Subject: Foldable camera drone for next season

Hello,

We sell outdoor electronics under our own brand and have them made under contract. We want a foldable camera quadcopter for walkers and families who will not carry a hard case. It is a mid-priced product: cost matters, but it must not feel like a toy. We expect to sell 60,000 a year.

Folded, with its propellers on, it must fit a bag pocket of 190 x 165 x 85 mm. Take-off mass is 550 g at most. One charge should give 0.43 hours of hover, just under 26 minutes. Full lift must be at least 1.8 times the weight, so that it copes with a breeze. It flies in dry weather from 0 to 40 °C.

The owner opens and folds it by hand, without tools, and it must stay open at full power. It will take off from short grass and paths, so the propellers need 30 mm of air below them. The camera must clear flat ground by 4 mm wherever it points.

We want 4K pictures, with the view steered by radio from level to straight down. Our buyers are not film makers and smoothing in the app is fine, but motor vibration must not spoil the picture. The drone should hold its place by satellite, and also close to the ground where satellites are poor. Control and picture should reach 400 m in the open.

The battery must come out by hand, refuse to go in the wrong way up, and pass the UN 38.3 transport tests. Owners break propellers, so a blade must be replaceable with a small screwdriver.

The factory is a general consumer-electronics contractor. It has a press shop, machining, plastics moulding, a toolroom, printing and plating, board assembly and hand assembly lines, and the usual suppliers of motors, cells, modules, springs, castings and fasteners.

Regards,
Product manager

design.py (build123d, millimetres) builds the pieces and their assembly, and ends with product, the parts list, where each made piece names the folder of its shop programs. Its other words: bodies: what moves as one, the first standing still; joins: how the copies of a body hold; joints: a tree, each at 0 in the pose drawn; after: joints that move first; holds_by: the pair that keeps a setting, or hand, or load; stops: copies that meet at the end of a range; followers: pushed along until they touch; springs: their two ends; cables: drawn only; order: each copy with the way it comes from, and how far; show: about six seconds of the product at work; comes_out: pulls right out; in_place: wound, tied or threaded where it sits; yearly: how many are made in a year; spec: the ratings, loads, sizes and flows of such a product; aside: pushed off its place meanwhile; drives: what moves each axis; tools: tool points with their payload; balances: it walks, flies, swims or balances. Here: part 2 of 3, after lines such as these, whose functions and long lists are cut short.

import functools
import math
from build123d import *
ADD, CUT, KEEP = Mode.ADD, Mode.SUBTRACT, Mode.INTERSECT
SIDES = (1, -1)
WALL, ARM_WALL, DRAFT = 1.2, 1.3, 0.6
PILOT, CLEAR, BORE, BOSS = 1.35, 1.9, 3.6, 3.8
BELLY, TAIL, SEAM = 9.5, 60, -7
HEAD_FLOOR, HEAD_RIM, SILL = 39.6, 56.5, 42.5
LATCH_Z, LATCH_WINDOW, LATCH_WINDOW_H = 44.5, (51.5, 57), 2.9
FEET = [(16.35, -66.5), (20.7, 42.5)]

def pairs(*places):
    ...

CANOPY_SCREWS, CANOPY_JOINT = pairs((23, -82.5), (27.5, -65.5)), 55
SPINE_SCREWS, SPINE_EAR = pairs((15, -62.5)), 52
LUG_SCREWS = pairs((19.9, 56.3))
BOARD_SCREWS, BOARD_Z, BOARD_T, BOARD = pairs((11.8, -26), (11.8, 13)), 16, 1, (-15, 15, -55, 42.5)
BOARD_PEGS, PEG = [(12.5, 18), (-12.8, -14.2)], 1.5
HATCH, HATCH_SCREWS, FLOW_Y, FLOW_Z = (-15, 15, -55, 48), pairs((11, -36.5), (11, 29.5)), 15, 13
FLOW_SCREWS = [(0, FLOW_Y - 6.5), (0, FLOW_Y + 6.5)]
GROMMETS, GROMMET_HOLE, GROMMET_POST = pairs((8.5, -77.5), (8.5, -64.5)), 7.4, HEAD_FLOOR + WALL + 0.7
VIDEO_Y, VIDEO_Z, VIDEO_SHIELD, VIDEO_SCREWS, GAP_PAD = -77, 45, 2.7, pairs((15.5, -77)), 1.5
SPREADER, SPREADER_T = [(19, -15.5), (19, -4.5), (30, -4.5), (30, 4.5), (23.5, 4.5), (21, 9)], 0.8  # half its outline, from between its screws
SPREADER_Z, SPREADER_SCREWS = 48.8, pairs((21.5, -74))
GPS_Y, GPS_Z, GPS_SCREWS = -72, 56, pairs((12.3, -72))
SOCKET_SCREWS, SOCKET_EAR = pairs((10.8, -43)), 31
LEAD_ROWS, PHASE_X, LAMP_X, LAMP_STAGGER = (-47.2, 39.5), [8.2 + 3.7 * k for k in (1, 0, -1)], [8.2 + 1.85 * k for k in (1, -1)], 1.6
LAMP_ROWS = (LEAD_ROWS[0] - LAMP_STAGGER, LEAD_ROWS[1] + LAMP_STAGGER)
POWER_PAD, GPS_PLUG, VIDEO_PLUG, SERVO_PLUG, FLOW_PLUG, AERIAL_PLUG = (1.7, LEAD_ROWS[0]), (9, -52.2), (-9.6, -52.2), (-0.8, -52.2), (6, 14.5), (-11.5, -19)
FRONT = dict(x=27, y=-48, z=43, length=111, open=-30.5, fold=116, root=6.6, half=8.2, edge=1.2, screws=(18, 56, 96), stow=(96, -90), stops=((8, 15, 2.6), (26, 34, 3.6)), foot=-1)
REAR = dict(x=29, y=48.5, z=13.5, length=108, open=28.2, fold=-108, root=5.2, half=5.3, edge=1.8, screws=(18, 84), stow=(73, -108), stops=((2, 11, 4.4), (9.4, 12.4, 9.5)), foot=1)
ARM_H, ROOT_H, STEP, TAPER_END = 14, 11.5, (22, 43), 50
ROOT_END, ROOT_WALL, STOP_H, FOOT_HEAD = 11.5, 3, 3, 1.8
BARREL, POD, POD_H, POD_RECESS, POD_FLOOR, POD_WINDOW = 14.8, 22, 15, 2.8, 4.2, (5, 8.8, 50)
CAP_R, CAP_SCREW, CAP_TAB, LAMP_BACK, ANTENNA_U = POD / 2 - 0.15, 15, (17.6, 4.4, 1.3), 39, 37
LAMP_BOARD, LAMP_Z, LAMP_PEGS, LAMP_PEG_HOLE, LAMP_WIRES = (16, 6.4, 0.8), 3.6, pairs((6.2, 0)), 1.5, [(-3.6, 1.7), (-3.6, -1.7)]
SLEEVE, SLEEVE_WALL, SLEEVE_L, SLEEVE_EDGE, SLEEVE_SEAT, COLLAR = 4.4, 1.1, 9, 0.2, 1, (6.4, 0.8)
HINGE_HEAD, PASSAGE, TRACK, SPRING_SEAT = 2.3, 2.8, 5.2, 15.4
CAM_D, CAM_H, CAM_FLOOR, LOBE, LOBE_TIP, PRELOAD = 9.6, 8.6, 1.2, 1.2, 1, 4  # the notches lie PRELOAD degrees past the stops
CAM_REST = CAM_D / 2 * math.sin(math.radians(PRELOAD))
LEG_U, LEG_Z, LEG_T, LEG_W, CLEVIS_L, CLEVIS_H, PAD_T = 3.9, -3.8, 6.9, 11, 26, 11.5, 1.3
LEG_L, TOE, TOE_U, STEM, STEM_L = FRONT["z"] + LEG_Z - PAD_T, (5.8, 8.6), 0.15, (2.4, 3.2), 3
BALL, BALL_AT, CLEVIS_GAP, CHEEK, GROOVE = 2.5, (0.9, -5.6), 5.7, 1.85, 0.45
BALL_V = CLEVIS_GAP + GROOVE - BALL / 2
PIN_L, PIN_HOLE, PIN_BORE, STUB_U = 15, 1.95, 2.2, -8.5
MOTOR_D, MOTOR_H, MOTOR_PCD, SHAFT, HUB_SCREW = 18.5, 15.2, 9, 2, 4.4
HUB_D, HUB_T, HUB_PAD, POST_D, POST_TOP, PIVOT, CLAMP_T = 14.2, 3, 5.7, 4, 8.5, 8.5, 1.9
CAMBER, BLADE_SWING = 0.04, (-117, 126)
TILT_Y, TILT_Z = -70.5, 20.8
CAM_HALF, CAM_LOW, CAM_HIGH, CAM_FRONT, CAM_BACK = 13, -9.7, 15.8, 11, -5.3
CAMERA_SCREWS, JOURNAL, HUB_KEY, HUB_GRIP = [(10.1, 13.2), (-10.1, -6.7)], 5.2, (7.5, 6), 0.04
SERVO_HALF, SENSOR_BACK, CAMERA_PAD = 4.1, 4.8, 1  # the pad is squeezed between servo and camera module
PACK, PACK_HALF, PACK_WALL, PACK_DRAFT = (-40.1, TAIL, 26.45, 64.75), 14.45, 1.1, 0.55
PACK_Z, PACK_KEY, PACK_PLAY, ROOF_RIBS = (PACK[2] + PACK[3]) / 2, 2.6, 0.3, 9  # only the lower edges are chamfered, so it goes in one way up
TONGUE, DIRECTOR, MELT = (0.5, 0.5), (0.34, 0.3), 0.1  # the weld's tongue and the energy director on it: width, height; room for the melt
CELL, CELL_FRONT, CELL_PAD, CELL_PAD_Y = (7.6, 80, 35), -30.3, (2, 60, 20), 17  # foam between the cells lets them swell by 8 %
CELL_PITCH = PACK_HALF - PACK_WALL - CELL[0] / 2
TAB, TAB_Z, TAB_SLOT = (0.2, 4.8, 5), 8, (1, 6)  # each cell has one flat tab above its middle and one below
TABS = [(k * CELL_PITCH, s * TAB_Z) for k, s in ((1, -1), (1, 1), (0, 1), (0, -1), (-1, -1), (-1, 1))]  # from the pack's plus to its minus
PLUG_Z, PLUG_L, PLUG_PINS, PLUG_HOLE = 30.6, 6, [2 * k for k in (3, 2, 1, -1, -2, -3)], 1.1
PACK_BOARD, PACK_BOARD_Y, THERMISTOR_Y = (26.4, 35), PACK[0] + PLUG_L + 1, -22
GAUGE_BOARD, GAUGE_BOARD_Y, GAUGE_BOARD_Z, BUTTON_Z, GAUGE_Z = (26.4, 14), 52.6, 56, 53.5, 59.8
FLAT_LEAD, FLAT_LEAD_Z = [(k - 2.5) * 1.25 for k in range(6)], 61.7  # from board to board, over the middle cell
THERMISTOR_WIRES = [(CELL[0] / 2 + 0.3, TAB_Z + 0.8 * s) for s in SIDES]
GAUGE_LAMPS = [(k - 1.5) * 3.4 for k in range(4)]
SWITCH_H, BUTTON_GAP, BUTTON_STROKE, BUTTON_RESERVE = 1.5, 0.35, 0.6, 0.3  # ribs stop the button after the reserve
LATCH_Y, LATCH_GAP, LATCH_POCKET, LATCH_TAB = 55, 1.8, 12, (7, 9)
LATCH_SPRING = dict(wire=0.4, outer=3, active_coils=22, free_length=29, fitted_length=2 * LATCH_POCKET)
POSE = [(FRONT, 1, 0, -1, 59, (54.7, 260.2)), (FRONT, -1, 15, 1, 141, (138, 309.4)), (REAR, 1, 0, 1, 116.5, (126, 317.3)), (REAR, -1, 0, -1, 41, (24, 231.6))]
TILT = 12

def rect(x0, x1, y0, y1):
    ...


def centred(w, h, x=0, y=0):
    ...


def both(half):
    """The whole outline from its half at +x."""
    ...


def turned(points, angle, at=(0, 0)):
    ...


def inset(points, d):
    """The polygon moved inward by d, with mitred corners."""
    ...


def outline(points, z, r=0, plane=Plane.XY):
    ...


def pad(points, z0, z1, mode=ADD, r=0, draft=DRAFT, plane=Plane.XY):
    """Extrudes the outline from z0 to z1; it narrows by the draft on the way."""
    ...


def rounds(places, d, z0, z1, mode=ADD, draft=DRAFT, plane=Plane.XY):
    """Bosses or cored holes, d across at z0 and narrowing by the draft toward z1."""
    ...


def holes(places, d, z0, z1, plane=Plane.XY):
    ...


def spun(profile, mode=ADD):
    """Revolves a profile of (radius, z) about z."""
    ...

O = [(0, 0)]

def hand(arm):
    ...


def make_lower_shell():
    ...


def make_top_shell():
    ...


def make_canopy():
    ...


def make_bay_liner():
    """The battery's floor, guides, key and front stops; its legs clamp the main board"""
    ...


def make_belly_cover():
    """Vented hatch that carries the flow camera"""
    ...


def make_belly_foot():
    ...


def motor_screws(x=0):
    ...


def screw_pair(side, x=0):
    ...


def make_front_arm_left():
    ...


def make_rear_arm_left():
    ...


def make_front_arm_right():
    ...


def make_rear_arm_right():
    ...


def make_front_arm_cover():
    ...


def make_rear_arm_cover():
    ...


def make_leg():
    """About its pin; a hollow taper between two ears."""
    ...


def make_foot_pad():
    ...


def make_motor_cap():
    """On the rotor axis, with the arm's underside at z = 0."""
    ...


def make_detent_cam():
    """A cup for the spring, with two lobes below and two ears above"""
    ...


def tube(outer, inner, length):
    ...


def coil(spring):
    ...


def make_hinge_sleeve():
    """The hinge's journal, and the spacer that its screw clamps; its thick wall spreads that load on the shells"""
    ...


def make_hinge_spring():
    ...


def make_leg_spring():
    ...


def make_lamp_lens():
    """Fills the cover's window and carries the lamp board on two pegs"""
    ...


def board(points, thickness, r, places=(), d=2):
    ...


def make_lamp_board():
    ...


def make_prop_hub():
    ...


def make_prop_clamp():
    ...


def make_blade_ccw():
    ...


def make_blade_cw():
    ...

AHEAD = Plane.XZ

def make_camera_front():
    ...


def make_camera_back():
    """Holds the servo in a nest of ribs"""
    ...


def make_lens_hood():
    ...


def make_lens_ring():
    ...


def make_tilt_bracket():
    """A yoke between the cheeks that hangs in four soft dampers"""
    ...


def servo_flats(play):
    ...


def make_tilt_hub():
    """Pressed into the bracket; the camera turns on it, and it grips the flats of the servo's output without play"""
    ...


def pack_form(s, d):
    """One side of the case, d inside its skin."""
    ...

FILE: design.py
def pack_ribs(s):
    """The walls and ribs inside one half; each stands on its side wall."""
    rib = lambda points, x: pad(points, s * x, s * PACK_HALF, plane=Plane.YZ, draft=-PACK_DRAFT)
    wall, bulkhead = PACK_HALF - PACK_WALL, LATCH_Y - 3.8
    with BuildPart() as p:
        rib(rect(PACK[0] + 2.5, PACK[0] + 3.5, PACK[2], PLUG_Z + 2.5), 7.7)  # backs the plug's flange
        for way, end in zip(SIDES, (PACK[3], PACK[2])):  # the cells' front stops keep them off the board; the tabs pass between
            rib(rect(CELL_FRONT - 1.2, CELL_FRONT - 0.2, PACK_Z + way * 11.3, end), 0)
            for y0, y1 in ((PACK_BOARD_Y - 2.1, PACK_BOARD_Y - 1.1), (PACK_BOARD_Y + 0.1, CELL_FRONT - 0.7)):
                rib(rect(y0, y1, PACK_Z + way * 11.6, PACK_Z + way * 14), wall - 1.5)
        rib(rect(bulkhead - 1, bulkhead, PACK[2], PACK[3]), 0)  # shuts the cells off from the latches' slot
        for z in (BUTTON_Z - 2.5, BUTTON_Z + 2.5):  # behind and before the gauge board
            rib(rect(bulkhead - 0.5, GAUGE_BOARD_Y - 0.15, z - 0.5, z + 0.5), 0)
        rib(centred(1, 5, GAUGE_BOARD_Y + 1.6, GAUGE_Z), wall - 1.5)
        rib(centred(1, 5, TAIL - WALL - 1.5 - BUTTON_STROKE - BUTTON_RESERVE, BUTTON_Z), 1.8)  # the button's stop
        rib(rect(bulkhead - 0.5, TAIL, LATCH_Z - 3.8, LATCH_Z + 3.8), 0)  # the latch's guide
        pad(rect(bulkhead + 0.05, LATCH_Y + 3.8, LATCH_Z - 2.8, LATCH_Z + 2.8), 0, s * wall, CUT, draft=PACK_DRAFT, plane=Plane.YZ)
        # A slot takes this latch's rib; the other half has none there, and stops it
        pad(centred(2.6, 2.4, LATCH_Y, LATCH_Z + s * 3.3), 0, s * 7.8, CUT, draft=PACK_DRAFT, plane=Plane.YZ)
        for y in (CELL_FRONT - 0.7, bulkhead - 0.5):  # way for the flat lead
            pad(centred(2, 6, y, FLAT_LEAD_Z + 2), 0, s * 4.2, CUT, draft=PACK_DRAFT, plane=Plane.YZ)
        add(pack_form(s, PACK_WALL / 2), mode=KEEP)
    return p.part


def pack_half(s):
    """One side of the case, open toward x = 0. The left one has the tongue for the ultrasonic weld; its energy director melts down on the floor of the right one's rebate."""
    rim, width, flat = rect(*PACK), TONGUE[0], dict(plane=Plane.YZ, draft=0)
    add(pack_form(s, 0))
    add(pack_form(s, PACK_WALL), mode=CUT)
    add(pack_ribs(s))
    play, height = (0, TONGUE[1]) if s > 0 else (0.05, TONGUE[1] + MELT)
    with BuildPart(mode=Mode.PRIVATE) as tongue:
        for d, mode in ((PACK_WALL - width - play, ADD), (PACK_WALL + play, CUT)):
            pad(inset(rim, d), 0, -height, mode, r=2 - d, **flat)
    add(tongue.part, mode=ADD if s > 0 else CUT)
    if s > 0:
        with BuildPart(mode=Mode.PRIVATE) as ridge:
            for way, mode in zip(SIDES, (ADD, CUT)):
                d = PACK_WALL - width / 2 - way * DIRECTOR[0] / 2
                pad(inset(rim, d), -height, -height - DIRECTOR[1], mode, r=2 - d, draft=way * 28, plane=Plane.YZ)
        add(ridge.part)
    pad(rect(LATCH_WINDOW[0] + 0.3, LATCH_WINDOW[1], LATCH_Z - 1.15, LATCH_Z + 1.15), s * (PACK_HALF - PACK_WALL), s * PACK_HALF, CUT, **flat)
    notch = lambda half, h, z: [(-half, z - h / 2), (0, z - h / 2 - 0.1), (half, z - h / 2), (half, z + h / 2), (0, z + h / 2 + 0.1), (-half, z + h / 2)]
    pad(notch(7.8, 5.3, PLUG_Z), -PACK[0] + 1, -PACK[0] - 1.5, CUT, draft=0, plane=AHEAD)
    for opening in (notch(10.2, 4.2, LATCH_Z), notch(7.15, 1.6, GAUGE_Z)):
        pad(opening, -TAIL - 1, -TAIL + 1.5, CUT, draft=0, plane=AHEAD)
    holes([(0, BUTTON_Z)], 6.2, -TAIL - 1, -TAIL + 1.5, AHEAD)


@functools.cache
def make_battery_case_left():
    with BuildPart() as p:
        pack_half(1)
    return p.part


@functools.cache
def make_battery_case_right():
    with BuildPart() as p:
        pack_half(-1)
    return p.part


def make_battery_latch():
    """A slider with a ramped nose for the top shell's window, a stop rib, and a lipped finger tab at the tail."""
    shoulder, back = PACK_HALF - PACK_WALL, LATCH_WINDOW[1] - LATCH_Y - 0.5
    with BuildPart() as p:
        pad(centred(7.2, 5.2), 7.5, LATCH_GAP, plane=Plane.YZ)
        pad(centred(7.2, 5.2), 7.5, shoulder, plane=Plane.YZ)
        pad([(shoulder, -3), (15.2, -3), (17.1, 0), (17.1, back), (shoulder, back)], -1, 1, draft=0)
        pad(centred(2, 1.8, 0, 2.8), 7.5, LATCH_GAP, plane=Plane.YZ)
        face, (proud, high) = TAIL - LATCH_Y, LATCH_TAB
        pad(rect(7.5, 10, 3, face + 1), -1.9, 1.9, draft=0)
        pad(rect(face + 0.4, face + proud, -high / 2, high / 2), 7.5, 9.9, r=1, plane=Plane.YZ)
        pad(rect(face + proud - 1.6, face + proud - 0.1, 0.8 - high / 2, high / 2 - 0.8), 9.9, 11.5, r=0.5, draft=5, plane=Plane.YZ)
        rounds(O, LATCH_SPRING["outer"] + 0.4, LATCH_GAP, LATCH_POCKET, CUT, plane=Plane.YZ)
    return p.part


def make_latch_spring():
    return coil(LATCH_SPRING)


def make_battery_button():
    stem = GAUGE_BOARD_Y + 1 + SWITCH_H + BUTTON_GAP - (TAIL - WALL)
    with BuildPart() as p:
        spun([(0, stem), (1.4, stem), (1.45, -1), (3.9, -1), (3.9, 0), (3, 0), (3, 1.6), (2.6, 2), (0, 2)])
    return p.part


def make_charge_lens():
    """Four light pipes, and two posts that stand on the board."""
    deep = TAIL - WALL - GAUGE_BOARD_Y - 1.05
    with BuildPart() as p:
        pad(centred(14, 1.4), 0, 1.2, draft=0)
        pad(centred(19.4, 2.8), 0, -1.2)
        for x in GAUGE_LAMPS:
            pad(centred(2.2, 2, x), -1.2, 1.5 - deep)
        for s in SIDES:
            pad(centred(1.8, 2, s * 8.5), -1.2, -deep)
    return p.part


def make_battery_board():
    with BuildPart() as p:
        add(board(centred(*PACK_BOARD), 1, 3, [(x, PLUG_Z - PACK_Z) for x in PLUG_PINS], PLUG_HOLE))
        with BuildSketch(), Locations(*TABS):
            SlotOverall(*TAB_SLOT[::-1], rotation=90)
        extrude(amount=1, mode=CUT)
    return p.part


def make_gauge_board():
    return board(centred(*GAUGE_BOARD), 1, 1)


def make_main_board():
    with BuildPart() as p:
        add(board(rect(*BOARD), BOARD_T, 2, BOARD_SCREWS))
        holes(BOARD_PEGS, PEG + 0.1, 0, BOARD_T)
    return p.part


def make_heat_spreader():
    return board(both(SPREADER), SPREADER_T, 1.5, [(x, 0) for x, _ in SPREADER_SCREWS])


# ---------------------------------------------------------------- bought parts

def screw(d, length, head, height, point, drive=0):
    """Origin under the head; a pan head with a cross recess, or a cap head with a hexagon socket."""
    with BuildPart() as p:
        tip = [(0, -length), (0.15, -length), (d / 2, 0.8 * d - length)] if point else [(0, -length), (0.38 * d, -length), (d / 2, 0.12 * d - length)]
        top = [(head / 2, 0.9 * height), (0.46 * head, height)] if drive else [(head / 2, 0.58 * height), (0.34 * head, height)]
        spun([*tip, (d / 2, 0), (head / 2, 0), *top, (0, height)])
        if drive:
            with BuildSketch(Plane.XY.offset(height)):
                RegularPolygon(drive / 2, 6, major_radius=False)
            extrude(amount=-0.55 * height, mode=CUT)
        else:
            for a in (0, 90):
                pad(turned(centred(d, 0.25 * d), a), height, 0.45 * height, CUT, draft=0)
    return p.part


def make_motor_base():
    with BuildPart() as p:
        spun([(2.5, 0), (MOTOR_D / 2 - 0.2, 0), (MOTOR_D / 2 - 0.2, 2.6), (3.1, 2.6), (3.1, 11.6), (2.5, 11.6), (2.5, 9.1), (2, 9.1), (2, 3.3), (2.5, 3.3)])
        holes(motor_screws(), 2, 0, 2.6)
        pad(rect(-10, -6, -2, 2), 0, 2.6, CUT, draft=0)
    return p.part


def make_motor_stator():
    with BuildPart() as p:
        spun([(3.1, 3.2), (6.6, 3.2), (6.6, 4), (7.5, 4), (7.5, 11), (6.6, 11), (6.6, 11.8), (3.1, 11.8)])
        with Locations((0, 0, 7.5)), PolarLocations(6, 9):
            Box(4, 0.7, 10, mode=CUT)
    return p.part


def make_motor_bell():
    r = MOTOR_D / 2
    with BuildPart() as p:
        spun([(0, 0.1), (1.9, 0.1), (1.9, 0.7), (SHAFT / 2, 0.7), (SHAFT / 2, 11.7), (1.5, 11.7), (1.5, 12.4), (7, 12.4), (7.75, 11.6), (7.75, 3), (r, 3), (r, 12), (7, 14.6), (6, 14.6), (6, MOTOR_H),
              (SHAFT / 2, MOTOR_H), (SHAFT / 2, MOTOR_H + 4), (0, MOTOR_H + 4)])
        holes([(0, HUB_SCREW), (0, -HUB_SCREW)], 1.6, 11, MOTOR_H)
        holes([turned([(5.3, 0)], a)[0] for a in (0, 45, 135, 180, 225, 315)], 2.4, 11, MOTOR_H)
    return p.part


def make_motor_bearing():
    return tube(5, SHAFT + 0.02, 2.5)


def make_servo_case():
    with BuildPart() as p:
        pad(rect(-SERVO_HALF, SERVO_HALF, -4, 12), -8, 8, r=0.5, draft=0, plane=Plane.YZ)
        rounds(O, 5.4, 8, 9.2, draft=0, plane=Plane.YZ)
        holes(O, 3.1, 6, 9.2, Plane.YZ)
    return p.part


def make_servo_output():
    with BuildPart() as p:
        rounds(O, 3, 9.3, 12.5, draft=0, plane=Plane.YZ)
        pad(servo_flats(0), 9, 13, KEEP, draft=0, plane=Plane.YZ)
        rounds(O, 3, 6.05, 9.3, draft=0, plane=Plane.YZ)
    return p.part


def make_camera_module():
    with BuildPart() as p:
        pad(centred(13, 13), SENSOR_BACK, SENSOR_BACK + 1, draft=0, plane=AHEAD)
        pad(centred(10, 10), SENSOR_BACK + 1, CAM_FRONT - WALL, r=1, draft=0, plane=AHEAD)
        rounds(O, 7, CAM_FRONT - WALL, 14.2, draft=0, plane=AHEAD)  # M7 lens
        add(Solid.make_sphere(5, Plane((0, -9.9, 0))) & Solid.make_box(6, 2, 6, Plane((-3, -16, -3))))
    return p.part


def make_camera_pad():
    return board(centred(10, 8), CAMERA_PAD, 0)


def make_video_module():
    with BuildPart() as p:
        add(board(centred(36, 22), 1, 1.5, [(x, 0) for x, _ in VIDEO_SCREWS]))
        pad(centred(20, 15, 0, -1), 1, VIDEO_SHIELD, draft=0)
        for x in (-6, 3):
            pad(centred(6.5, 3, x, 9.5), 1, 3, draft=0)
    return p.part


def make_thermal_pad():
    return board(centred(18, 12), GAP_PAD, 0)


def make_gps_module():
    with BuildPart() as p:
        add(board(centred(29.5, 19), 1, 1.5, [(x, 0) for x, _ in GPS_SCREWS]))
        pad(centred(18, 18), 1, 5, r=1.5, draft=0)
        pad(centred(15, 12, 0, -2), 0, -2, draft=0)
        pad(centred(8, 4, 0, 7.5), 0, -3, draft=0)  # its socket
    return p.part


def make_flow_module():
    with BuildPart() as p:
        add(board(rect(-6, 6, -9, 13), 0.8, 1, [(0, y - FLOW_Y) for _, y in FLOW_SCREWS]))
        pad(rect(-3.5, 3.5, 9.5, 13), 0.8, 2, draft=0)  # its socket
        pad(centred(7, 7), 0, -2.4, draft=0)
        rounds(O, 5, -2.4, -3.8, draft=0)
    return p.part


def make_strain_relief():
    """A bead of hot-melt glue over the five solder joints of an arm."""
    with BuildPart() as p:
        pad(rect(-5, 5, -LAMP_STAGGER - 1.1, 1.3), 0, 2.6, r=1, draft=0)
        fillet(p.edges().group_by(Axis.Z)[-1], 0.7)
        for places, y, d in ((PHASE_X, 0, 1), (LAMP_X, -LAMP_STAGGER, 0.6)):
            holes([(x - PHASE_X[1], y) for x in places], d, 0, 2.6)
    return p.part


def make_antenna():
    return board(centred(28, 5), 0.6, 0.5)


def make_grommet():
    """A hub on the bracket's post, hung by a thin conical web in a rim that grips the floor."""
    r = GROMMET_HOLE / 2
    with BuildPart() as p:
        spun([(1.8, -1.2), (2.3, -1.2), (2.3, 1.1), (r - 0.5, -0.5), (r + 0.6, -0.5), (r + 0.6, 0), (r, 0), (r, WALL), (r + 0.6, WALL), (r + 0.6, WALL + 0.6), (r - 0.5, WALL + 0.6), (r - 0.5, 0.1), (2.3, 1.7),
              (2.3, WALL + 1), (1.8, WALL + 1)])
    return p.part


def make_cell():
    """From its sealed end; the tabs lie against one side of their slots."""
    with BuildPart() as p:
        pad(centred(CELL[0], CELL[2]), 0, -CELL[1], r=3, draft=0, plane=AHEAD)
        for s in SIDES:
            pad(centred(TAB[0], TAB[2], (TAB_SLOT[0] - TAB[0]) / 2, s * TAB_Z), 0, TAB[1], draft=0, plane=AHEAD)
    return p.part


def make_cell_thermistor():
    with BuildPart() as p:
        pad(centred(6, 3.2), 0, 0.6, r=0.8, draft=0, plane=Plane.YZ)
    return p.part


def make_cell_pad():
    with BuildPart() as p:
        Box(*CELL_PAD)
    return p.part


def make_battery_plug():
    """Three ways for each pole, with funnel mouths; its pins are soldered into the battery board."""
    with BuildPart() as p:
        pad(rect(-7.5, 7.5, 0, PLUG_L), -2.5, 2.5, draft=0)
        pad(rect(-9, 9, 1.25, 2.3), -2.5, 2.5, draft=0)
        rounds([(x, 0) for x in PLUG_PINS], PLUG_HOLE - 0.2, -PLUG_L, -PLUG_L - 2.2, draft=0, plane=AHEAD)
        for x in PLUG_PINS:
            pad(centred(0.6, 3.8, x), 0, -5, CUT, draft=0, plane=AHEAD)
            pad(centred(1.6, 4.6, x), 0, -0.9, CUT, draft=30, plane=AHEAD)
    return p.part


def make_battery_socket():
    """Its housing stands short of the pack, which the liner stops; its blades are tapered."""
    ear = SOCKET_EAR - PLUG_Z
    with BuildPart() as p:
        pad(rect(-8, 8, -5.4, -PACK_PLAY), -3, 3, draft=0)
        pad(rect(-12.7, 12.7, -5.4, -0.4), ear, ear + WALL, r=1, draft=0)
        holes([(x, y - PACK[0]) for x, y in SOCKET_SCREWS], CLEAR, ear, ear + WALL)
        for x in PLUG_PINS:
            pad(rect(x - 0.3, x + 0.3, -PACK_PLAY, 3.5), -1.5, 1.5, draft=0)
            loft([outline(centred(w, h, x), -y, plane=AHEAD) for w, h, y in ((0.6, 3, 3.5), (0.2, 2, 4.5))])
    return p.part


def make_ball():
    with BuildPart() as p:
        Sphere(BALL / 2)
    return p.part


def make_leg_pin():
    with BuildPart() as p:
        Cylinder(1, PIN_L, align=(Align.CENTER, Align.CENTER, Align.MIN))
        chamfer(p.edges().filter_by(GeomType.CIRCLE), 0.25)
    return p.part


# ---------------------------------------------------------------- places

def heading(arm, s, folded=0):
    a = arm["open"] + hand(arm) * folded
    return a if s > 0 else 180 - a


ARMS = [Pos(s * arm["x"], arm["y"], arm["z"]) * Rot(0, 0, heading(arm, s, folded)) for arm, s, folded, *_ in POSE]
HINGES = [Pos(at.position) for at in ARMS]
LIFTS = [LOBE if row[2] else CAM_REST for row in POSE]
PODS = [at * Pos(row[0]["length"], 0, 0) for at, row in zip(ARMS, POSE)]
MOTORS = [at * Pos(0, 0, POD_FLOOR) for at in PODS]
ROTORS = [Pos(at.position) * Rot(0, 0, row[4]) for at, row in zip(MOTORS, POSE)]
HUBS = [at * Pos(0, 0, MOTOR_H) for at in ROTORS]
EYES = [[Pos((at * Pos(s * PIVOT, 0, (HUB_PAD + POST_TOP) / 2)).position) * Rot(0, 0, a) for s, a in zip(SIDES, row[5])] for at, row in zip(HUBS, POSE)]
LAMPS = [at * Pos(-LAMP_BACK, 0, 0) for at in PODS]
LEGS = [at * Pos(LEG_U, 0, LEG_Z) for at in PODS[:2]]
CAMERA = Pos(0, TILT_Y, TILT_Z) * Rot(TILT, 0, 0)
UP, AFT, FORE = Rot(180, 0, 0), Rot(-90, 0, 0), Rot(90, 0, 0)


def down(places, z):
    return [Pos(x, y, z) for x, y in places]


def up(places, z):
    return [Pos(x, y, z) * UP for x, y in places]


# Thread-forming screws 1.7 x 5 and 1.7 x 6, by what they hold
SHORT = {**{f"cover {k}": [at * up([(u, 0)], 1.5)[0] for u in row[0]["screws"]] for k, (at, row) in enumerate(zip(ARMS, POSE))},
         **{f"cap {k}": [at * Pos(-CAP_SCREW, 0, ARM_H + CAP_TAB[2])] for k, at in enumerate(PODS)},
         "canopy": up(CANOPY_SCREWS, CANOPY_JOINT - WALL), "gps": up(GPS_SCREWS, GPS_Z), "video": down(VIDEO_SCREWS, VIDEO_Z + 1), "spreader": down(SPREADER_SCREWS, SPREADER_Z + SPREADER_T),
         "hatch": up(HATCH_SCREWS, BELLY - WALL), "flow": down(FLOW_SCREWS, FLOW_Z + 0.8), "socket": down(SOCKET_SCREWS, SOCKET_EAR + WALL)}
LONG = {"liner": down(BOARD_SCREWS, BOARD_Z + BOARD_T + WALL), "spine": down(SPINE_SCREWS, SPINE_EAR + WALL), "lugs": up(LUG_SCREWS, REAR["z"] - 0.2 - WALL)}

if __name__ == "__main__":
    front_cover, rear_cover, blade_cw, lamp_board = make_front_arm_cover(), make_rear_arm_cover(), make_blade_cw(), make_lamp_board()
    base, stator, bell, bearing, cap, hub, clamp = make_motor_base(), make_motor_stator(), make_motor_bell(), make_motor_bearing(), make_motor_cap(), make_prop_hub(), make_prop_clamp()
    cam, sleeve, spring, lens, foot, foot_pad = make_detent_cam(), make_hinge_sleeve(), make_hinge_spring(), make_lamp_lens(), make_belly_foot(), make_foot_pad()
    short, long = screw(1.7, 5, 3.2, 1.4, True), screw(1.7, 6, 3.2, 1.4, True)
    assembly = Compound(children=[
        Location() * make_lower_shell(),  # Lower shell-1
        Location() * make_top_shell(),  # Top shell-1
        Location() * make_canopy(),  # Canopy-1
        Location() * make_bay_liner(),  # Bay liner-1
        Location() * make_belly_cover(),  # Belly cover-1
        *[at * foot for at in down(pairs(*FEET), BELLY)],  # Belly foot
        ARMS[0] * make_front_arm_left(),  # Front arm left-1
        ARMS[1] * make_front_arm_right(),  # Front arm right-1
        ARMS[2] * make_rear_arm_left(),  # Rear arm left-1
        ARMS[3] * make_rear_arm_right(),  # Rear arm right-1
        *[at * front_cover for at in ARMS[:2]],  # Front arm cover
        *[at * rear_cover for at in ARMS[2:]],  # Rear arm cover
        *[at * Pos(0, 0, -SLEEVE_SEAT) * sleeve for at in HINGES],  # Hinge sleeve
        *[at * Pos(0, 0, TRACK + lift) * cam for at, lift in zip(HINGES, LIFTS)],  # Detent cam
        *[at * Pos(0, 0, TRACK + CAM_REST + CAM_FLOOR) * spring for at in HINGES],  # Hinge spring
        *[at * make_leg() for at in LEGS],  # Leg
        *[at * AFT * Pos(0, 0, -PIN_L / 2) * make_leg_pin() for at in LEGS],  # Leg pin
        *[at * Pos(BALL_AT[0], s * BALL_V, BALL_AT[1]) * make_ball() for at in LEGS for s in SIDES],  # Leg ball
        *[at * Pos(BALL_AT[0], BALL_V - BALL / 2, BALL_AT[1]) * FORE * make_leg_spring() for at in LEGS],  # Leg spring
        *[at * Pos(TOE_U, 0, -LEG_L) * foot_pad for at in LEGS],  # Foot pad
        *[at * Pos(STUB_U, 0, PAD_T - REAR["z"]) * Rot(0, 0, 90) * foot_pad for at in PODS[2:]],  # Foot pad
        *[at * lens for at in LAMPS],  # Lamp lens
        *[at * Pos(0, 0, LAMP_Z + LAMP_BOARD[2]) * UP * lamp_board for at in LAMPS[:2]],  # Green lamp board
        *[at * Pos(0, 0, LAMP_Z + LAMP_BOARD[2]) * UP * lamp_board for at in LAMPS[2:]],  # Red lamp board
        *[at * Pos(ANTENNA_U, 0, 1.1) * make_antenna() for at in ARMS[:2]],  # Antenna
        *[at * base for at in MOTORS],  # Motor base
        *[at * stator for at in MOTORS],  # Motor stator
        *[at * Pos(0, 0, z) * bearing for at in MOTORS for z in (0.8, 9.1)],  # Motor bearing
        *[at * bell for at in ROTORS],  # Motor bell
        *[at * cap for at in PODS],  # Motor cap
        *[at * hub for at in HUBS],  # Prop hub
        *[at * Pos(0, 0, POST_TOP) * clamp for at in HUBS],  # Prop clamp
        *[at * blade_cw for at in EYES[0] + EYES[3]],  # Blade CW
        *[at * make_blade_ccw() for at in EYES[1] + EYES[2]],  # Blade CCW
        Location() * make_tilt_bracket(),  # Tilt bracket-1
        *[at * make_grommet() for at in down(GROMMETS, HEAD_FLOOR)],  # Grommet
        *[Pos(0, TILT_Y, TILT_Z) * Rot(0, 0, a) * Location(Plane.YZ.offset(CAM_HALF + 0.1)) * make_tilt_hub() for a in (0, 180)],  # Tilt hub
        CAMERA * make_camera_front(),  # Camera front-1
        CAMERA * make_camera_back(),  # Camera back-1
        CAMERA * make_camera_module(),  # Camera module-1
        CAMERA * Pos(0, (CAMERA_PAD - SERVO_HALF - SENSOR_BACK) / 2, 1) * FORE * make_camera_pad(),  # Camera pad-1
        CAMERA * make_servo_case(),  # Servo case-1
        Pos(0, TILT_Y, TILT_Z) * make_servo_output(),  # Servo output-1
        CAMERA * Pos(0, -CAM_FRONT, 0) * FORE * make_lens_hood(),  # Lens hood-1
        CAMERA * Pos(0, -CAM_FRONT - 1.6, 0) * FORE * make_lens_ring(),  # Lens ring-1
        Pos(0, 0, BOARD_Z) * make_main_board(),  # Main board-1
        *[at * Rot(0, 0, a) * make_strain_relief() for y, a in zip(LEAD_ROWS, (0, 180)) for at in down(pairs((PHASE_X[1], y)), BOARD_Z + BOARD_T)],  # Strain relief
        Pos(0, VIDEO_Y, VIDEO_Z) * make_video_module(),  # Video module-1
        Pos(0, VIDEO_Y + 0.5, (VIDEO_Z + VIDEO_SHIELD + SPREADER_Z - GAP_PAD) / 2) * make_thermal_pad(),  # Thermal pad-1
        Pos(0, SPREADER_SCREWS[0][1], SPREADER_Z) * make_heat_spreader(),  # Heat spreader-1
        Pos(0, GPS_Y, GPS_Z) * make_gps_module(),  # GPS module-1
        Pos(0, FLOW_Y, FLOW_Z) * make_flow_module(),  # Flow camera-1
        Pos(0, PACK[0], PLUG_Z) * make_battery_socket(),  # Battery socket-1
        Location() * make_battery_case_left(),  # Battery case left-1
        Location() * make_battery_case_right(),  # Battery case right-1
        *[Pos(k * CELL_PITCH, CELL_FRONT, PACK_Z) * Rot(0, a, 0) * make_cell() for k, a in ((1, 0), (0, 180), (-1, 0))],  # Cell
        *[Pos(s * CELL_PITCH / 2, CELL_PAD_Y, PACK_Z) * make_cell_pad() for s in SIDES],  # Cell pad
        Pos(CELL[0] / 2, THERMISTOR_Y, PACK_Z + TAB_Z) * make_cell_thermistor(),  # Cell thermistor-1
        Pos(0, PACK[0], PLUG_Z) * make_battery_plug(),  # Battery plug-1
        Pos(0, PACK_BOARD_Y, PACK_Z) * FORE * make_battery_board(),  # Battery board-1
        Pos(0, GAUGE_BOARD_Y, GAUGE_BOARD_Z) * AFT * make_gauge_board(),  # Gauge board-1
        *[Pos(0, LATCH_Y, LATCH_Z) * Rot(0, a, 0) * make_battery_latch() for a in (0, 180)],  # Battery latch
        Pos(-LATCH_POCKET, LATCH_Y, LATCH_Z) * Rot(0, 90, 0) * make_latch_spring(),  # Latch spring-1
        Pos(0, TAIL - WALL, BUTTON_Z) * AFT * make_battery_button(),  # Battery button-1
        Pos(0, TAIL - WALL, GAUGE_Z) * AFT * make_charge_lens(),  # Charge lens-1
        *[at * short for places in SHORT.values() for at in places],  # Short screw
        *[at * long for places in LONG.values() for at in places],  # Long screw
        *[at * Pos(s * PIVOT, 0, POST_TOP + CLAMP_T) * screw(1.7, 7, 3.2, 1.4, True) for at in HUBS for s in SIDES],  # Blade screw
        *[at * Pos(0, 0, -HINGE_HEAD) * UP * screw(2, 16, 3.8, 1.65, True) for at in HINGES],  # Hinge screw
        *[at * place * screw(2, 4, 4, 1.6, False) for at, row in zip(PODS, POSE) for place in up(screw_pair(-row[0]["foot"]), POD_RECESS)],  # Motor screw
        *[at * place * screw(2, 5, 4, 1.6, False) for at, row in zip(PODS, POSE) for place in up(screw_pair(row[0]["foot"]), FOOT_HEAD)],  # Foot screw
        *[at * Pos(0, s * HUB_SCREW, 1.6) * screw(1.6, 4, 3, 1.6, False, 1.5) for at in HUBS for s in SIDES],  # Hub screw
        *[CAMERA * Pos(x, -CAM_BACK, z) * AFT * screw(1.7, 10, 3.2, 1.4, True) for x, z in CAMERA_SCREWS],  # Camera screw
        *[at * screw(1.7, 4, 5.4, 1.2, True) for at in down(GROMMETS, GROMMET_POST)],  # Grommet screw
    ])

# ---------------------------------------------------------------- the product

GREY, BLACK, DARK = "#dcdadc plastic", "#19191b plastic", "#3c3c3e plastic"
CORNERS = ["front left", "front right", "rear left", "rear right"]
ARM_NAMES = ["Front arm left-1", "Front arm right-1", "Rear arm left-1", "Rear arm right-1"]
COVERS = ["Front arm cover-1", "Front arm cover-2", "Rear arm cover-1", "Rear arm cover-2"]
LAMP_NAMES = ["Green lamp board-1", "Green lamp board-2", "Red lamp board-1", "Red lamp board-2"]
BLADE_NAMES = [("Blade CW-1", "Blade CW-2"), ("Blade CCW-1", "Blade CCW-2"), ("Blade CCW-3", "Blade CCW-4"), ("Blade CW-3", "Blade CW-4")]
MOTOR = "brushless outrunner motor 1507, 1500 KV, 11.1 V, 23 W continuous, 7 A peak, shaft 2"
SERVO = "sub-micro servo 2 g, 5 V, plastic gears 200:1, 0.05 N m"
Z, X, Y = [0, 0, 1], [1, 0, 0], [0, 1, 0]


def made(name, material, finish, **more):
    return {name: {"folder": name.lower().replace(" ", "_"), "material": material, "finish": finish, **more}}


def bought(name, what, material, finish, grams, **more):
    return {name: {"bought": what, "material": material, "finish": finish, "grams": grams, **more}}


def tapped(places, d, pitch, z0, z1):
    return [{"male": False, "d": d, "pitch": pitch, "from": [x, y, z0], "to": [x, y, z1]} for x, y in places]


def copies(name, first, count=None):
    return [f"{name}-{k}" for k in (range(1, first + 1) if count is None else range(first * count + 1, (first + 1) * count + 1))]


def screws(key):
    name, table = ("Short screw", SHORT) if key in SHORT else ("Long screw", LONG)
    first = sum(len(table[k]) for k in list(table)[:list(table).index(key)])
    return [f"{name}-{first + k + 1}" for k in range(len(table[key]))]


def point(at, *local):
    return list((at * Pos(*local)).position)


def way(at, *local):
    return list(Vector(*point(at, *local)) - at.position)


def put(names, direction, travel):
    return {"put": [names] if isinstance(names, str) else names, "from": list(direction), "travel": travel}


def cable(d, finish, *legs):
    """Each leg is a body and its points; at each point the cable heads from the one before to the one after."""
    stops = [(body, Vector(*p)) for body, *points in legs for p in points]
    ways = [(b[1] - a[1]).normalized() for a, b in zip(stops, stops[1:])]
    return {"d": d, "finish": finish, "through": [[body, list(p), list((a + b).normalized())] for (body, p), a, b in zip(stops, ways[:1] + ways, ways + ways[-1:])]}


def lead(cores, *points):
    """Wires side by side at a plug's 1 mm pitch: supply, return, signals."""
    return [cable(0.6, f"{('red', 'black', 'white')[min(k, 2)]} rubber", ("frame", *((x + (cores - 1) / 2 - k, y, z) for x, y, z in points))) for k in range(cores)]


# An arm's wires in the hinge: diameter, distance from the axis and height over the lowest of three phases, two lamp wires and the antenna's lead
BUNDLE = [(1, 3.75, 0), (1, 4.8, 0), (1, 3.75, 1.05), (0.6, 5.5, 0.55), (0.6, 5.5, 1.25), (0.8, 4.75, 1)]
entry = lambda r: 90 - 12 * r  # where it joins its circle, in degrees from the arm

def through_hinge(k, n):
    """Wire n's points in arm k, from the first boss down into the barrel."""
    g, (_, r, h) = hand(POSE[k][0]) * POSE[k][1], BUNDLE[n]
    past_boss = (2.4, 3.6 + 1.05 * n) if n < 3 else (3.35, 3.4 + 0.8 * (n - 3))
    return [(18, g * past_boss[0], past_boss[1]), (12, g * (r - 4.1), 2 + h), (7.5, g * (r - 4.7), 0.8 + h), *((x, g * y, 0.5 + h) for x, y in turned([(r, 0)], entry(r)))]


def out_of_hinge(k, n):
    """Its points in the left side's shell: round the collar, down into the trough and out under the barrel."""
    arm, (_, r, h) = POSE[k][0], BUNDLE[n]
    start = entry(r) + hand(arm) * arm["open"] + POSE[k][2]
    places = [(*turned([(r, 0)], (start + 90) / 2)[0], -0.6), (0, r, -1.45), (-4, r, -1.68), (-8, r, -1.68)]
    return [(arm["x"] + x, arm["y"] + hand(arm) * y, arm["z"] + z + h) for x, y, z in places]


def arm_cables(k):
    arm, s, rear = POSE[k][0], POSE[k][1], k > 1
    g, length, top, body = hand(arm) * s, arm["length"], BOARD_Z + BOARD_T, f"{CORNERS[k]} arm"

    def wire(n, finish, inside, beyond):
        return cable(BUNDLE[n][0], f"{finish} rubber", (body, *(point(ARMS[k], u, g * v, z) for u, v, z in inside), *(point(ARMS[k], *p) for p in through_hinge(k, n))),
                     ("frame", *((s * x, y, z) for x, y, z in out_of_hinge(k, n) + beyond)))

    def to_board(n, x, y):
        _, r, h = BUNDLE[n]
        if rear:
            return [(17, arm["y"] - r, 11.95 + h), (12.8, 50.3 - r, 13.3 + h), ((x + 10) / 2, y + 8, 18), (x, y + 6.7, 22.8), (x, y + 3.8, 24.2), (x, y + 1.1, 23.1), (x, y, 20.4), (x, y, top)]
        return [(15.5, arm["y"] + r - 0.4, 41.3 + h), ((x + 12) / 2, arm["y"] + r - 2, 39 + h), (x, y, 32), (x, y, 24), (x, y, top)]

    out = []
    for n, (x, finish) in enumerate(zip(PHASE_X, ("red", "black", "white"))):
        z = 4.9 + 1.05 * n
        out.append(wire(n, finish, [(length - 6.6, 1.1 * (1 - n), 5.4), (length - 10.8, 1.55 - 0.45 * n, 4.9 + 0.9 * n), (length - 15.5, 2.5, z), (length - 30, 2.7, z), (30, 2.7, z)], to_board(n, x, LEAD_ROWS[rear])))
    for i, (x, finish) in enumerate(zip(LAMP_X, ("red", "black"))):
        u, v, z = length - LAMP_BACK + LAMP_WIRES[i][0], LAMP_WIRES[i][1], 8.1 + 0.7 * i
        out.append(wire(3 + i, finish, [(u, v, LAMP_Z + LAMP_BOARD[2]), (u - 0.6, v, 6), (u - 4, v, z - 0.5), (u - 11, 2.7, z), (44, 2.7, z), (30, 3.1, 6 + i)], to_board(3 + i, x, LAMP_ROWS[rear])))
    if not rear:
        run = [(15.5, -44, 42.6), (13.2, -48, 43.6), (12, -56, 45.5), (6.5, -61.5, 47), (3.5, -66, 47)] if s > 0 else \
            [(15.5, -44, 42.3), (13.2, -47.5, 40), (14, -49.5, 33), (13.6, -48.5, 25.5), (11, -43, 23), (8, -33, 22), (7.5, -26, 20.5), (-AERIAL_PLUG[0], AERIAL_PLUG[1], top + 1.6)]
        out.append(wire(5, "grey", [(ANTENNA_U - 6, 1.5, 2.1), (ANTENNA_U - 12, 3.9, 3.6)], run))
    return out


def lag(k, n):
    """How far blade n of rotor k stands from straight out."""
    return (POSE[k][5][n] - POSE[k][4] + 90) % 180 - 90


def stowed(k):
    """Joint values that ready arm k for folding: hub across the arm, blades toward the hinge, leg up."""
    arm, s, folded, _, hub_angle, _ = POSE[k]
    out = {f"{CORNERS[k]} rotor": (heading(arm, s, folded) + s * 90 - hub_angle + 180) % 360 - 180}
    out |= {f"{CORNERS[k]} blade {n + 1}": s * swing - lag(k, n) for n, swing in enumerate(arm["stow"])}
    return out | ({f"{CORNERS[k]} leg": 90} if k < 2 else {})


def fold_joints(k):
    arm, s, folded, spin, *_ = POSE[k]
    name, turn, at = CORNERS[k], hand(arm) * s, list(HINGES[k].position)
    first = stowed(k) | (stowed(k - 2) | {f"{CORNERS[k - 2]} arm": FRONT["fold"] - POSE[k - 2][2]} if k > 1 else {})
    out = [{"name": f"{name} arm", "type": "hinge", "on": "frame", "moves": f"{name} arm", "at": at, "axis": [0, 0, turn], "range": [-folded, abs(arm["fold"]) - folded], "after": first,
            "holds_by": [f"Detent cam-{k + 1}", ARM_NAMES[k]], "lifted": True},
           {"name": f"{name} cam", "type": "slide", "on": "frame", "moves": f"{name} cam", "at": at, "axis": Z, "range": [CAM_REST - LIFTS[k], LOBE - LIFTS[k]]},
           {"name": f"{name} rotor", "type": "hinge", "on": f"{name} arm", "moves": f"{name} rotor", "at": list(ROTORS[k].position), "axis": Z}]
    for n, eye in enumerate(EYES[k]):
        out.append({"name": f"{name} blade {n + 1}", "type": "hinge", "on": f"{name} rotor", "moves": f"{name} blade {n + 1}", "at": list(eye.position), "axis": Z,
                    "range": sorted(spin * end - lag(k, n) for end in BLADE_SWING), "holds_by": "load"})  # loose at rest; spinning throws it out and holds it level
    if k < 2:
        across = way(LEGS[k], 0, 1, 0)
        out += [{"name": f"{name} leg", "type": "hinge", "on": f"{name} arm", "moves": f"{name} leg", "at": list(LEGS[k].position), "axis": across, "range": [0, 90], "holds_by": [f"Leg ball-{2 * k + 1}", COVERS[k]], "lifted": True},
                *({"name": f"{name} ball {n + 1}", "type": "slide", "on": f"{name} leg", "moves": f"{name} ball {n + 1}", "at": point(LEGS[k], BALL_AT[0], side * BALL_V, BALL_AT[1]),
                   "axis": way(LEGS[k], 0, side, 0), "range": [-GROOVE - 0.05, 0]} for n, side in enumerate(SIDES))]
    return out


JOINTS = [j for k in range(4) for j in fold_joints(k)]


def turns(count):
    return {f"{c} rotor": row[3] * 360 * count for c, row in zip(CORNERS, POSE)}


def arm_parts(k):
    n = k + 1
    own = [f"Antenna-{n}", f"Leg pin-{n}"] if k < 2 else [f"Foot pad-{n}"]
    return [ARM_NAMES[k], COVERS[k], LAMP_NAMES[k], f"Lamp lens-{n}", f"Motor base-{n}", f"Motor stator-{n}", f"Motor cap-{n}", *copies("Motor bearing", k, 2), *copies("Motor screw", k, 2), *copies("Foot screw", k, 2),
            *screws(f"cover {k}"), *screws(f"cap {k}"), *own]


def arm_steps(k):
    n, above, below = k + 1, (0, 0, 1), (0, 0, -1)
    if k < 2:
        across = way(LEGS[k], 0, 1, 0)
        leg = {"group": f"leg {n}", "steps": [{"put": [f"Leg-{n}"]}, put(f"Foot pad-{n}", below, 8), put(f"Leg spring-{n}", across, 14),
                                              *(put(ball, way(LEGS[k], 0, s, 0), 6) for ball, s in zip(copies("Leg ball", k, 2), SIDES))]}  # grease keeps the balls in
        own = [leg, put(f"@leg {n}", below, 15), put(f"Leg pin-{n}", across, 18), put(f"Antenna-{n}", above, 6)]
    else:
        own = [put(f"Foot pad-{n}", below, 8)]
    cover = {"group": f"cover {n}", "steps": [{"put": [COVERS[k]]}, *own, put(f"Lamp lens-{n}", above, 8), put(LAMP_NAMES[k], above, 8)]}
    return {"group": f"arm {n}", "steps": [
        {"put": [ARM_NAMES[k]]}, put([f"Motor base-{n}", f"Motor stator-{n}", *copies("Motor bearing", k, 2), f"Motor bell-{n}"], above, 20), put(copies("Motor screw", k, 2), below, 12),
        put(f"Motor cap-{n}", above, 18), put(screws(f"cap {k}"), above, 10), cover, put(f"@cover {n}", below, 12), put(screws(f"cover {k}"), below, 12), put(copies("Foot screw", k, 2), below, 20)]}


ABOVE, BELOW, LEFT, RIGHT, BEFORE, BEHIND = (0, 0, 1), (0, 0, -1), (1, 0, 0), (-1, 0, 0), (0, -1, 0), (0, 1, 0)
LOOK, BACK = way(CAMERA, 0, -1, 0), way(CAMERA, 0, 1, 0)
CAMERA_PARTS = ["Camera front-1", "Camera back-1", "Camera module-1", "Camera pad-1", "Servo case-1", "Lens hood-1", "Lens ring-1", *copies("Camera screw", 2)]
PACK_PARTS = ["Battery case left-1", "Battery case right-1", *copies("Cell", 3), *copies("Cell pad", 2), "Cell thermistor-1", "Battery plug-1", "Battery board-1", "Gauge board-1", "Charge lens-1", "Latch spring-1"]
SEEN = lambda *points: [point(CAMERA, *p) for p in points]

product = {
    "name": "Folding camera quadcopter",
    "yearly": 60000,
    "balances": True,
    "pieces": {
        **made("Lower shell", "PC-ABS", GREY), **made("Top shell", "PC-ABS", GREY), **made("Canopy", "PC-ABS", GREY), **made("Bay liner", "ABS", "#77757a plastic"), **made("Belly cover", "ABS", GREY),
        **made("Belly foot", "rubber EPDM", "black rubber"), **made("Foot pad", "rubber EPDM", "black rubber"),
        **{k: v for name in ("Front arm left", "Front arm right", "Rear arm left", "Rear arm right", "Front arm cover", "Rear arm cover", "Leg") for k, v in made(name, "PA6-GF30", GREY).items()},
        **made("Hinge sleeve", "stainless steel 304", "stainless steel"), **made("Detent cam", "acetal (POM)", BLACK),
        **made("Hinge spring", "spring steel", "zinc steel"), **made("Leg spring", "spring steel", "zinc steel"), **made("Latch spring", "spring steel", "zinc steel"),
        **made("Lamp lens", "PC", "clear"), **made("Green lamp board", "FR4", "white plastic"), **made("Red lamp board", "FR4", "white plastic"), **made("Motor cap", "ABS", "chrome"),
        **{k: v for name in ("Prop hub", "Prop clamp", "Blade CW", "Blade CCW") for k, v in made(name, "PA6-GF30", BLACK if "Prop" in name else "#2c2b2e plastic").items()},
        **made("Tilt bracket", "ABS", DARK), **made("Tilt hub", "acetal (POM)", BLACK), **made("Camera front", "ABS", GREY), **made("Camera back", "ABS", GREY),
        **made("Lens hood", "ABS", BLACK), **made("Lens ring", "ABS", "chrome"), **made("Main board", "FR4", "green plastic"), **made("Heat spreader", "aluminium 5052-H32", "black anodised"),
        **made("Battery case left", "PC-ABS V0", DARK), **made("Battery case right", "PC-ABS V0", DARK), **made("Battery board", "FR4", "green plastic"), **made("Gauge board", "FR4", "green plastic"),
        **made("Battery latch", "acetal (POM)", BLACK), **made("Battery button", "acetal (POM)", GREY), **made("Charge lens", "PC", "clear"),
        **bought("Motor base", MOTOR, "aluminium 7075", "black anodised", 2, threads=tapped(motor_screws(), 2, 0.4, 0, 2.6)),
        **bought("Motor stator", MOTOR, "copper on silicon steel", "copper", 8.8), **bought("Motor bearing", MOTOR, "bearing steel", "steel", 0.25),
        **bought("Motor bell", MOTOR, "aluminium and steel", "black anodised", 8.5, threads=tapped([(0, HUB_SCREW), (0, -HUB_SCREW)], 1.6, 0.35, MOTOR_H, 12.4)),
        **bought("Servo case", SERVO, "pa6", BLACK, 2.1), **bought("Servo output", SERVO, "pom", "white plastic", 0.1),
        **bought("Camera module", "camera module 4K, 3.3 V 0.5 W, 120 degree M7 lens", "glass", "#101018 plastic", 2.5),
        **bought("Video module", "5 GHz WiFi video module, 5 V 1.8 W, 36 x 22", "FR4", "#1d3f8f paint", 7),
        **bought("Thermal pad", "self-adhesive thermal gap pad 18 x 12 x 1.5, 3 W/mK", "silicone", "#7fa8c9 rubber", 0.5),
        **bought("GPS module", "GNSS receiver and compass module, 3.3 V 0.15 W, 18 mm ceramic patch, shielded", "ceramic and FR4", "#c9b08a paint", 10),
        **bought("Flow camera", "optical flow camera module, 3.3 V 0.1 W", "FR4", BLACK, 1.2),
        **bought("Antenna", "self-adhesive dual-band strip antenna 28 x 5, 2.4 and 5 GHz", "FR4", BLACK, 0.5),
        **bought("Strain relief", "hot-melt glue bead, clamps an arm's leads to the board", "TPE", "#e8e2cf rubber", 0.07),
        **bought("Grommet", "silicone diaphragm damper grommet 3.6 x 7.4 x 1.2, 30 Shore A, 0.4 N/mm", "silicone", "grey rubber", 0.07),  # the camera rings at 58 Hz on four; the rotors turn at 110 and more
        **bought("Cell", "lithium polymer pouch cell 763580, 3.7 V, 2500 mAh, 10 C", "lithium polymer", "aluminium", 49),
        **bought("Cell thermistor", "film NTC thermistor 10k with leads", "polyimide", "#b8762a plastic", 0.05),
        **bought("Cell pad", "self-adhesive foam pad 60 x 20 x 2", "foam", "black rubber", 0.25), **bought("Camera pad", "self-adhesive foam pad 10 x 8 x 1", "foam", "black rubber", 0.01),
        **bought("Battery plug", "six-way blade battery receptacle, 25 A", "pa6", BLACK, 1.3), **bought("Battery socket", "six-way blade battery header with ears, 25 A", "pa6", BLACK, 1.8),
        **bought("Leg pin", "knurled hinge pin 2 x 15", "stainless steel", "stainless steel", 0.37), "Leg ball": {"bought": "BALL 2.5"},
        "Short screw": {"bought": "TAPPING 1.7x5"}, "Long screw": {"bought": "TAPPING 1.7x6"}, "Blade screw": {"bought": "TAPPING 1.7x7"}, "Hinge screw": {"bought": "TAPPING 2x16"}, "Camera screw": {"bought": "TAPPING 1.7x10"},
        "Motor screw": {"bought": "ISO7045 M2x4"}, "Foot screw": {"bought": "ISO7045 M2x5"}, "Hub screw": {"bought": "ISO4762 M1.6x4"},  # these three come with a thread-locking patch
        **bought("Grommet screw", "washer-head thread-forming screw 1.7 x 4, head 5.4", "steel", "zinc steel", 0.2, threads=[{"male": True, "d": 1.7, "pitch": -0.765, "from": [0, 0, 0], "to": [0, 0, -4]}]),
    },
    "bodies": {
        "frame": ["Lower shell-1"],
        **{f"{c} arm": arm_parts(k) for k, c in enumerate(CORNERS)},
        **{f"{c} cam": [f"Detent cam-{k + 1}"] for k, c in enumerate(CORNERS)},
        **{f"{c} rotor": [f"Motor bell-{k + 1}", f"Prop hub-{k + 1}", f"Prop clamp-{k + 1}", *copies("Hub screw", k, 2), *copies("Blade screw", k, 2)] for k, c in enumerate(CORNERS)},
        **{f"{c} blade {n + 1}": [BLADE_NAMES[k][n]] for k, c in enumerate(CORNERS) for n in (0, 1)},
        **{f"{c} leg": [f"Leg-{k + 1}", f"Foot pad-{k + 1}", f"Leg spring-{k + 1}"] for k, c in enumerate(CORNERS[:2])},
        **{f"{c} ball {n + 1}": [f"Leg ball-{2 * k + n + 1}"] for k, c in enumerate(CORNERS[:2]) for n in (0, 1)},
        "camera": CAMERA_PARTS, "battery": PACK_PARTS, "left latch": ["Battery latch-1"], "right latch": ["Battery latch-2"], "button": ["Battery button-1"],
    },
    "joins": [
        *([foot, "Lower shell-1", how] for foot in copies("Belly foot", 4) for how in ("press", "glue")),
        *([f"Foot pad-{k + 1}", f"Leg-{k + 1}" if k < 2 else COVERS[k], "press"] for k in range(4)),
        *([f"Leg pin-{k + 1}", COVERS[k], "press"] for k in (0, 1)), *([f"Antenna-{k + 1}", COVERS[k], "glue"] for k in (0, 1)),
        *([hub, "Tilt bracket-1", "press"] for hub in copies("Tilt hub", 2)), ["Servo output-1", "Tilt hub-1", "press"],
        *([bead, "Main board-1", "glue"] for bead in copies("Strain relief", 4)),
        ["Thermal pad-1", "Heat spreader-1", "glue"], ["Lens hood-1", "Camera front-1", "glue"], ["Lens ring-1", "Lens hood-1", "glue"],
        ["Battery case left-1", "Battery case right-1", "weld"], ["Camera pad-1", "Camera module-1", "glue"], ["Cell thermistor-1", "Cell-2", "glue"],
        *([name, "Battery board-1", "solder"] for name in ("Battery plug-1", *copies("Cell", 3))),
        ["Cell-1", "Battery case left-1", "glue"], *([f"Cell pad-{k}", f"Cell-{k + n}", "glue"] for k in (1, 2) for n in (0, 1)),  # double-sided tape
    ],
    "joints": [
        *JOINTS,
        {"name": "tilt", "type": "hinge", "on": "frame", "moves": "camera", "at": [0, TILT_Y, TILT_Z], "axis": X, "range": [-TILT, 90 - TILT]},
        *({"name": name, "type": "slide", "on": "battery", "moves": name, "at": [s * LATCH_POCKET, LATCH_Y, LATCH_Z], "axis": [-s, 0, 0], "range": [0, LATCH_GAP]} for s, name in zip(SIDES, ("left latch", "right latch"))),
        {"name": "button", "type": "slide", "on": "battery", "moves": "button", "at": [0, TAIL, BUTTON_Z], "axis": [0, -1, 0], "range": [0, BUTTON_STROKE], "holds_by": "hand"},  # the switch's dome pushes it back
        {"name": "battery", "type": "slide", "on": "frame", "moves": "battery", "at": [0, TAIL, LATCH_Z], "axis": Y, "range": [0, 105], "comes_out": True,
         "after": {"left latch": LATCH_GAP, "right latch": LATCH_GAP}, "holds_by": ["Battery latch-1", "Top shell-1"]},
    ],
    "stops": [*({"joint": j["name"], "at": end, "between": [ARM_NAMES[k], "Lower shell-1"]} for k, c in enumerate(CORNERS) for j in JOINTS if j["name"] == f"{c} arm" for end in j["range"]),
              *({"joint": f"{CORNERS[k]} leg", "at": end, "between": [f"Leg-{k + 1}", COVERS[k]]} for k in (0, 1) for end in (0, 90)),
              {"joint": "left latch", "at": LATCH_GAP, "between": ["Battery latch-1", "Battery case right-1"]}, {"joint": "right latch", "at": LATCH_GAP, "between": ["Battery latch-2", "Battery case left-1"]},
              {"joint": "battery", "at": 0, "between": ["Battery case left-1", "Bay liner-1"]}],
    "followers": [*({"joint": f"{c} cam", "between": [f"Detent cam-{k + 1}", ARM_NAMES[k]], "toward": -1} for k, c in enumerate(CORNERS)),
                  *({"joint": f"{CORNERS[k]} ball {n + 1}", "between": [f"Leg ball-{2 * k + n + 1}", COVERS[k]], "toward": 1} for k in (0, 1) for n in (0, 1))],
    "springs": [*({"copy": f"Hinge spring-{k + 1}", "from": ["frame", point(HINGES[k], 0, 0, SPRING_SEAT)], "to": [f"{c} cam", point(HINGES[k], 0, 0, TRACK + LIFTS[k] + CAM_FLOOR)]} for k, c in enumerate(CORNERS)),
                *({"copy": f"Leg spring-{k + 1}", "from": [f"{CORNERS[k]} ball 2", point(LEGS[k], BALL_AT[0], BALL / 2 - BALL_V, BALL_AT[1])],
                   "to": [f"{CORNERS[k]} ball 1", point(LEGS[k], BALL_AT[0], BALL_V - BALL / 2, BALL_AT[1])]} for k in (0, 1)),
                {"copy": "Latch spring-1", "from": ["left latch", [LATCH_POCKET, LATCH_Y, LATCH_Z]], "to": ["right latch", [-LATCH_POCKET, LATCH_Y, LATCH_Z]]}],
    # Hover at 500 g: 1.23 N a rotor at 6,600 rpm, 0.016 N m and 2.7 A. Full thrust: 2.6 N at 9,600 rpm, 0.033 N m, 5.4 A and 8 V.
    "drives": [*({"joint": f"{c} rotor", "by": [f"Motor stator-{k + 1}", f"Motor bell-{k + 1}"], "rated": 0.023, "peak": 0.044, "speed": 57600} for k, c in enumerate(CORNERS)),
               {"joint": "tilt", "by": ["Servo output-1", "Servo case-1"], "rated": 0.017, "peak": 0.05, "speed": 300}],
    "tools": [{"on": "Camera module-1", "at": point(CAMERA, 0, -15, 0), "payload_kg": 0}],
    # Rails. Pack: three cells, 11.1 V (12.6 V full), 5.2 A in hover, 18 A at most, through the 25 A fuse and the protection on the battery board, the blade connector and two 18 AWG wires.
    # The connector is the pack's only way in or out: off the drone, the charger plugs into it.
    # 5 V, 2 A: buck converter on the main board, for servo, video module and lamps. 3.3 V, 0.6 A: regulator on the main board, for processor, sensors, radio, GPS and flow camera.
    # Motors: one sensorless speed controller each on the main board (six transistors and three gate drivers), by three phase wires through arm and hinge; it switches off when a blocked rotor gives no back EMF.
    # Lamps: one transistor for the front and one for the rear pair, by two wires each.
    # Servo: a timer output, by its three-way flat lead. Camera: flat lead to the video module, which has a four-way lead to the main board and a coaxial one to the left antenna.
    # GPS and compass: six-way lead. Flow camera: four-way flat lead. Radio: coaxial lead to the right antenna. A stop command by radio holds all four speed controllers in reset; the battery's button cuts the pack.
    # In the pack: the cells' tabs and the plug are soldered into the battery board; a six-way flat lead runs to the gauge board, and two wires to the thermistor on the middle cell.
    "cables": [
        *(c for k in range(4) for c in arm_cables(k)),
        *(cable(2, finish, ("frame", *((s * POWER_PAD[0], y, z) for y, z in ((-45.4, PLUG_Z), (-47.3, 29), (-48.8, 26.4), (-49.2, 23.4), (-48.6, 20.2), (POWER_PAD[1], BOARD_Z + BOARD_T)))))
          for s, finish in zip(SIDES, ("red rubber", "black rubber"))),
        cable(0.3, "white plastic", ("battery", (0, PACK_BOARD_Y, FLAT_LEAD_Z), (0, -31.9, 62.7), (0, -30.3, 63.3), (0, -27, 63.3), (0, 47, 63.3), (0, 49.7, 63.3), (0, 51.4, 62.7), (0, GAUGE_BOARD_Y, FLAT_LEAD_Z))),
        *(cable(0.4, "#b8762a plastic", ("battery", (x, THERMISTOR_Y - 3, PACK_Z + z), (x, PACK_BOARD_Y, PACK_Z + z))) for x, z in THERMISTOR_WIRES),
        # The camera's leads are at their longest with it level, and bow out behind it as it tilts down
        cable(0.8, "orange rubber", ("camera", *SEEN((-6.8, -2, -4), (-6.8, -0.6, -6), (-6.8, 2.2, -6.8), (-6.8, 5.6, -6.7))),
              ("frame", (-6.6, -58, 29), (-4.2, -55, 31.4), (SERVO_PLUG[0] - 0.6, SERVO_PLUG[1] - 0.4, 28), (*SERVO_PLUG, 21.3))),
        cable(0.3, "#b8762a plastic", ("camera", *SEEN((0, -SENSOR_BACK - 0.3, -6.5), (0, -3.6, -7.4), (0, 1, -7.2), (0, 5.6, -6.9))),
              ("frame", (0, -57.8, 32), (-1, -54.8, 38), (-2.5, -55.5, 43.5), (-4, -60, 46.8), (-4, -66, 47))),
        *lead(4, (-7.5, -66, 47), (-8, -59, 46.5), (-9, -53.5, 41), (*VIDEO_PLUG, 30), (*VIDEO_PLUG, 21.3)),
        # The GPS and the flow camera are plugged in with canopy and hatch held off; the slack then lies under the spine, and behind the main board
        *lead(6, (0, GPS_Y + 7.5, GPS_Z - 3), (0.5, -62.8, 50.8), (1, -59, 49.9), (2, -55.5, 53), (3, -53.5, 60), (4, -48.5, 64.5), (5, -43.5, 60), (6, -44.5, 52), (7, -50, 46), (8, -52.2, 38), (*GPS_PLUG, 28), (*GPS_PLUG, 21.3)),
        cable(0.5, "white rubber", ("frame", (0, FLOW_Y + 13, FLOW_Z + 1.4), (0, 36, 13.8), (0, 50, 13.5), (0, 56, 18.5), (0, 50, 23), (2, 30, 23.6), (FLOW_PLUG[0], FLOW_PLUG[1] + 2, 23.6), (*FLOW_PLUG, 21.3))),
    ],
    "order": [
        {"put": ["Lower shell-1"]}, put(copies("Grommet", 4), ABOVE, 20),
        {"group": "camera", "steps": [
            {"group": "housing", "steps": [{"put": ["Camera front-1"]}, put("Lens hood-1", LOOK, 10), put("Lens ring-1", LOOK, 8), put("Camera module-1", BACK, 18), put("Camera pad-1", BACK, 12), put(["Servo case-1", "Servo output-1"], BACK, 12),
                                           put("Camera back-1", BACK, 12), put(copies("Camera screw", 2), BACK, 14)]},
            {"put": ["Tilt bracket-1"]}, put("@housing", BELOW, 30), put("Tilt hub-1", LEFT, 10), put("Tilt hub-2", RIGHT, 10)]},
        put("@camera", BELOW, 40), put(copies("Grommet screw", 4), ABOVE, 20), put("Main board-1", ABOVE, 45),
        put("Video module-1", ABOVE, 15), put(screws("video"), ABOVE, 15), put("Thermal pad-1", ABOVE, 12), put("Heat spreader-1", ABOVE, 12), put(screws("spreader"), ABOVE, 15),
        *(step for k in range(4) for step in (arm_steps(k), put(f"@arm {k + 1}", ABOVE, 20))), put(copies("Hinge sleeve", 4), ABOVE, 16),
        {"put": copies("Strain relief", 4), "in_place": "poured"},  # once the leads are soldered from below, through the hatch
        {"group": "liner", "steps": [{"put": ["Bay liner-1"]}, put("Battery socket-1", ABOVE, 30), put(screws("socket"), ABOVE, 30)]}, put("@liner", ABOVE, 50), put(screws("liner"), ABOVE, 45),
        put(copies("Detent cam", 4), ABOVE, 14), put(copies("Hinge spring", 4), ABOVE, 14),
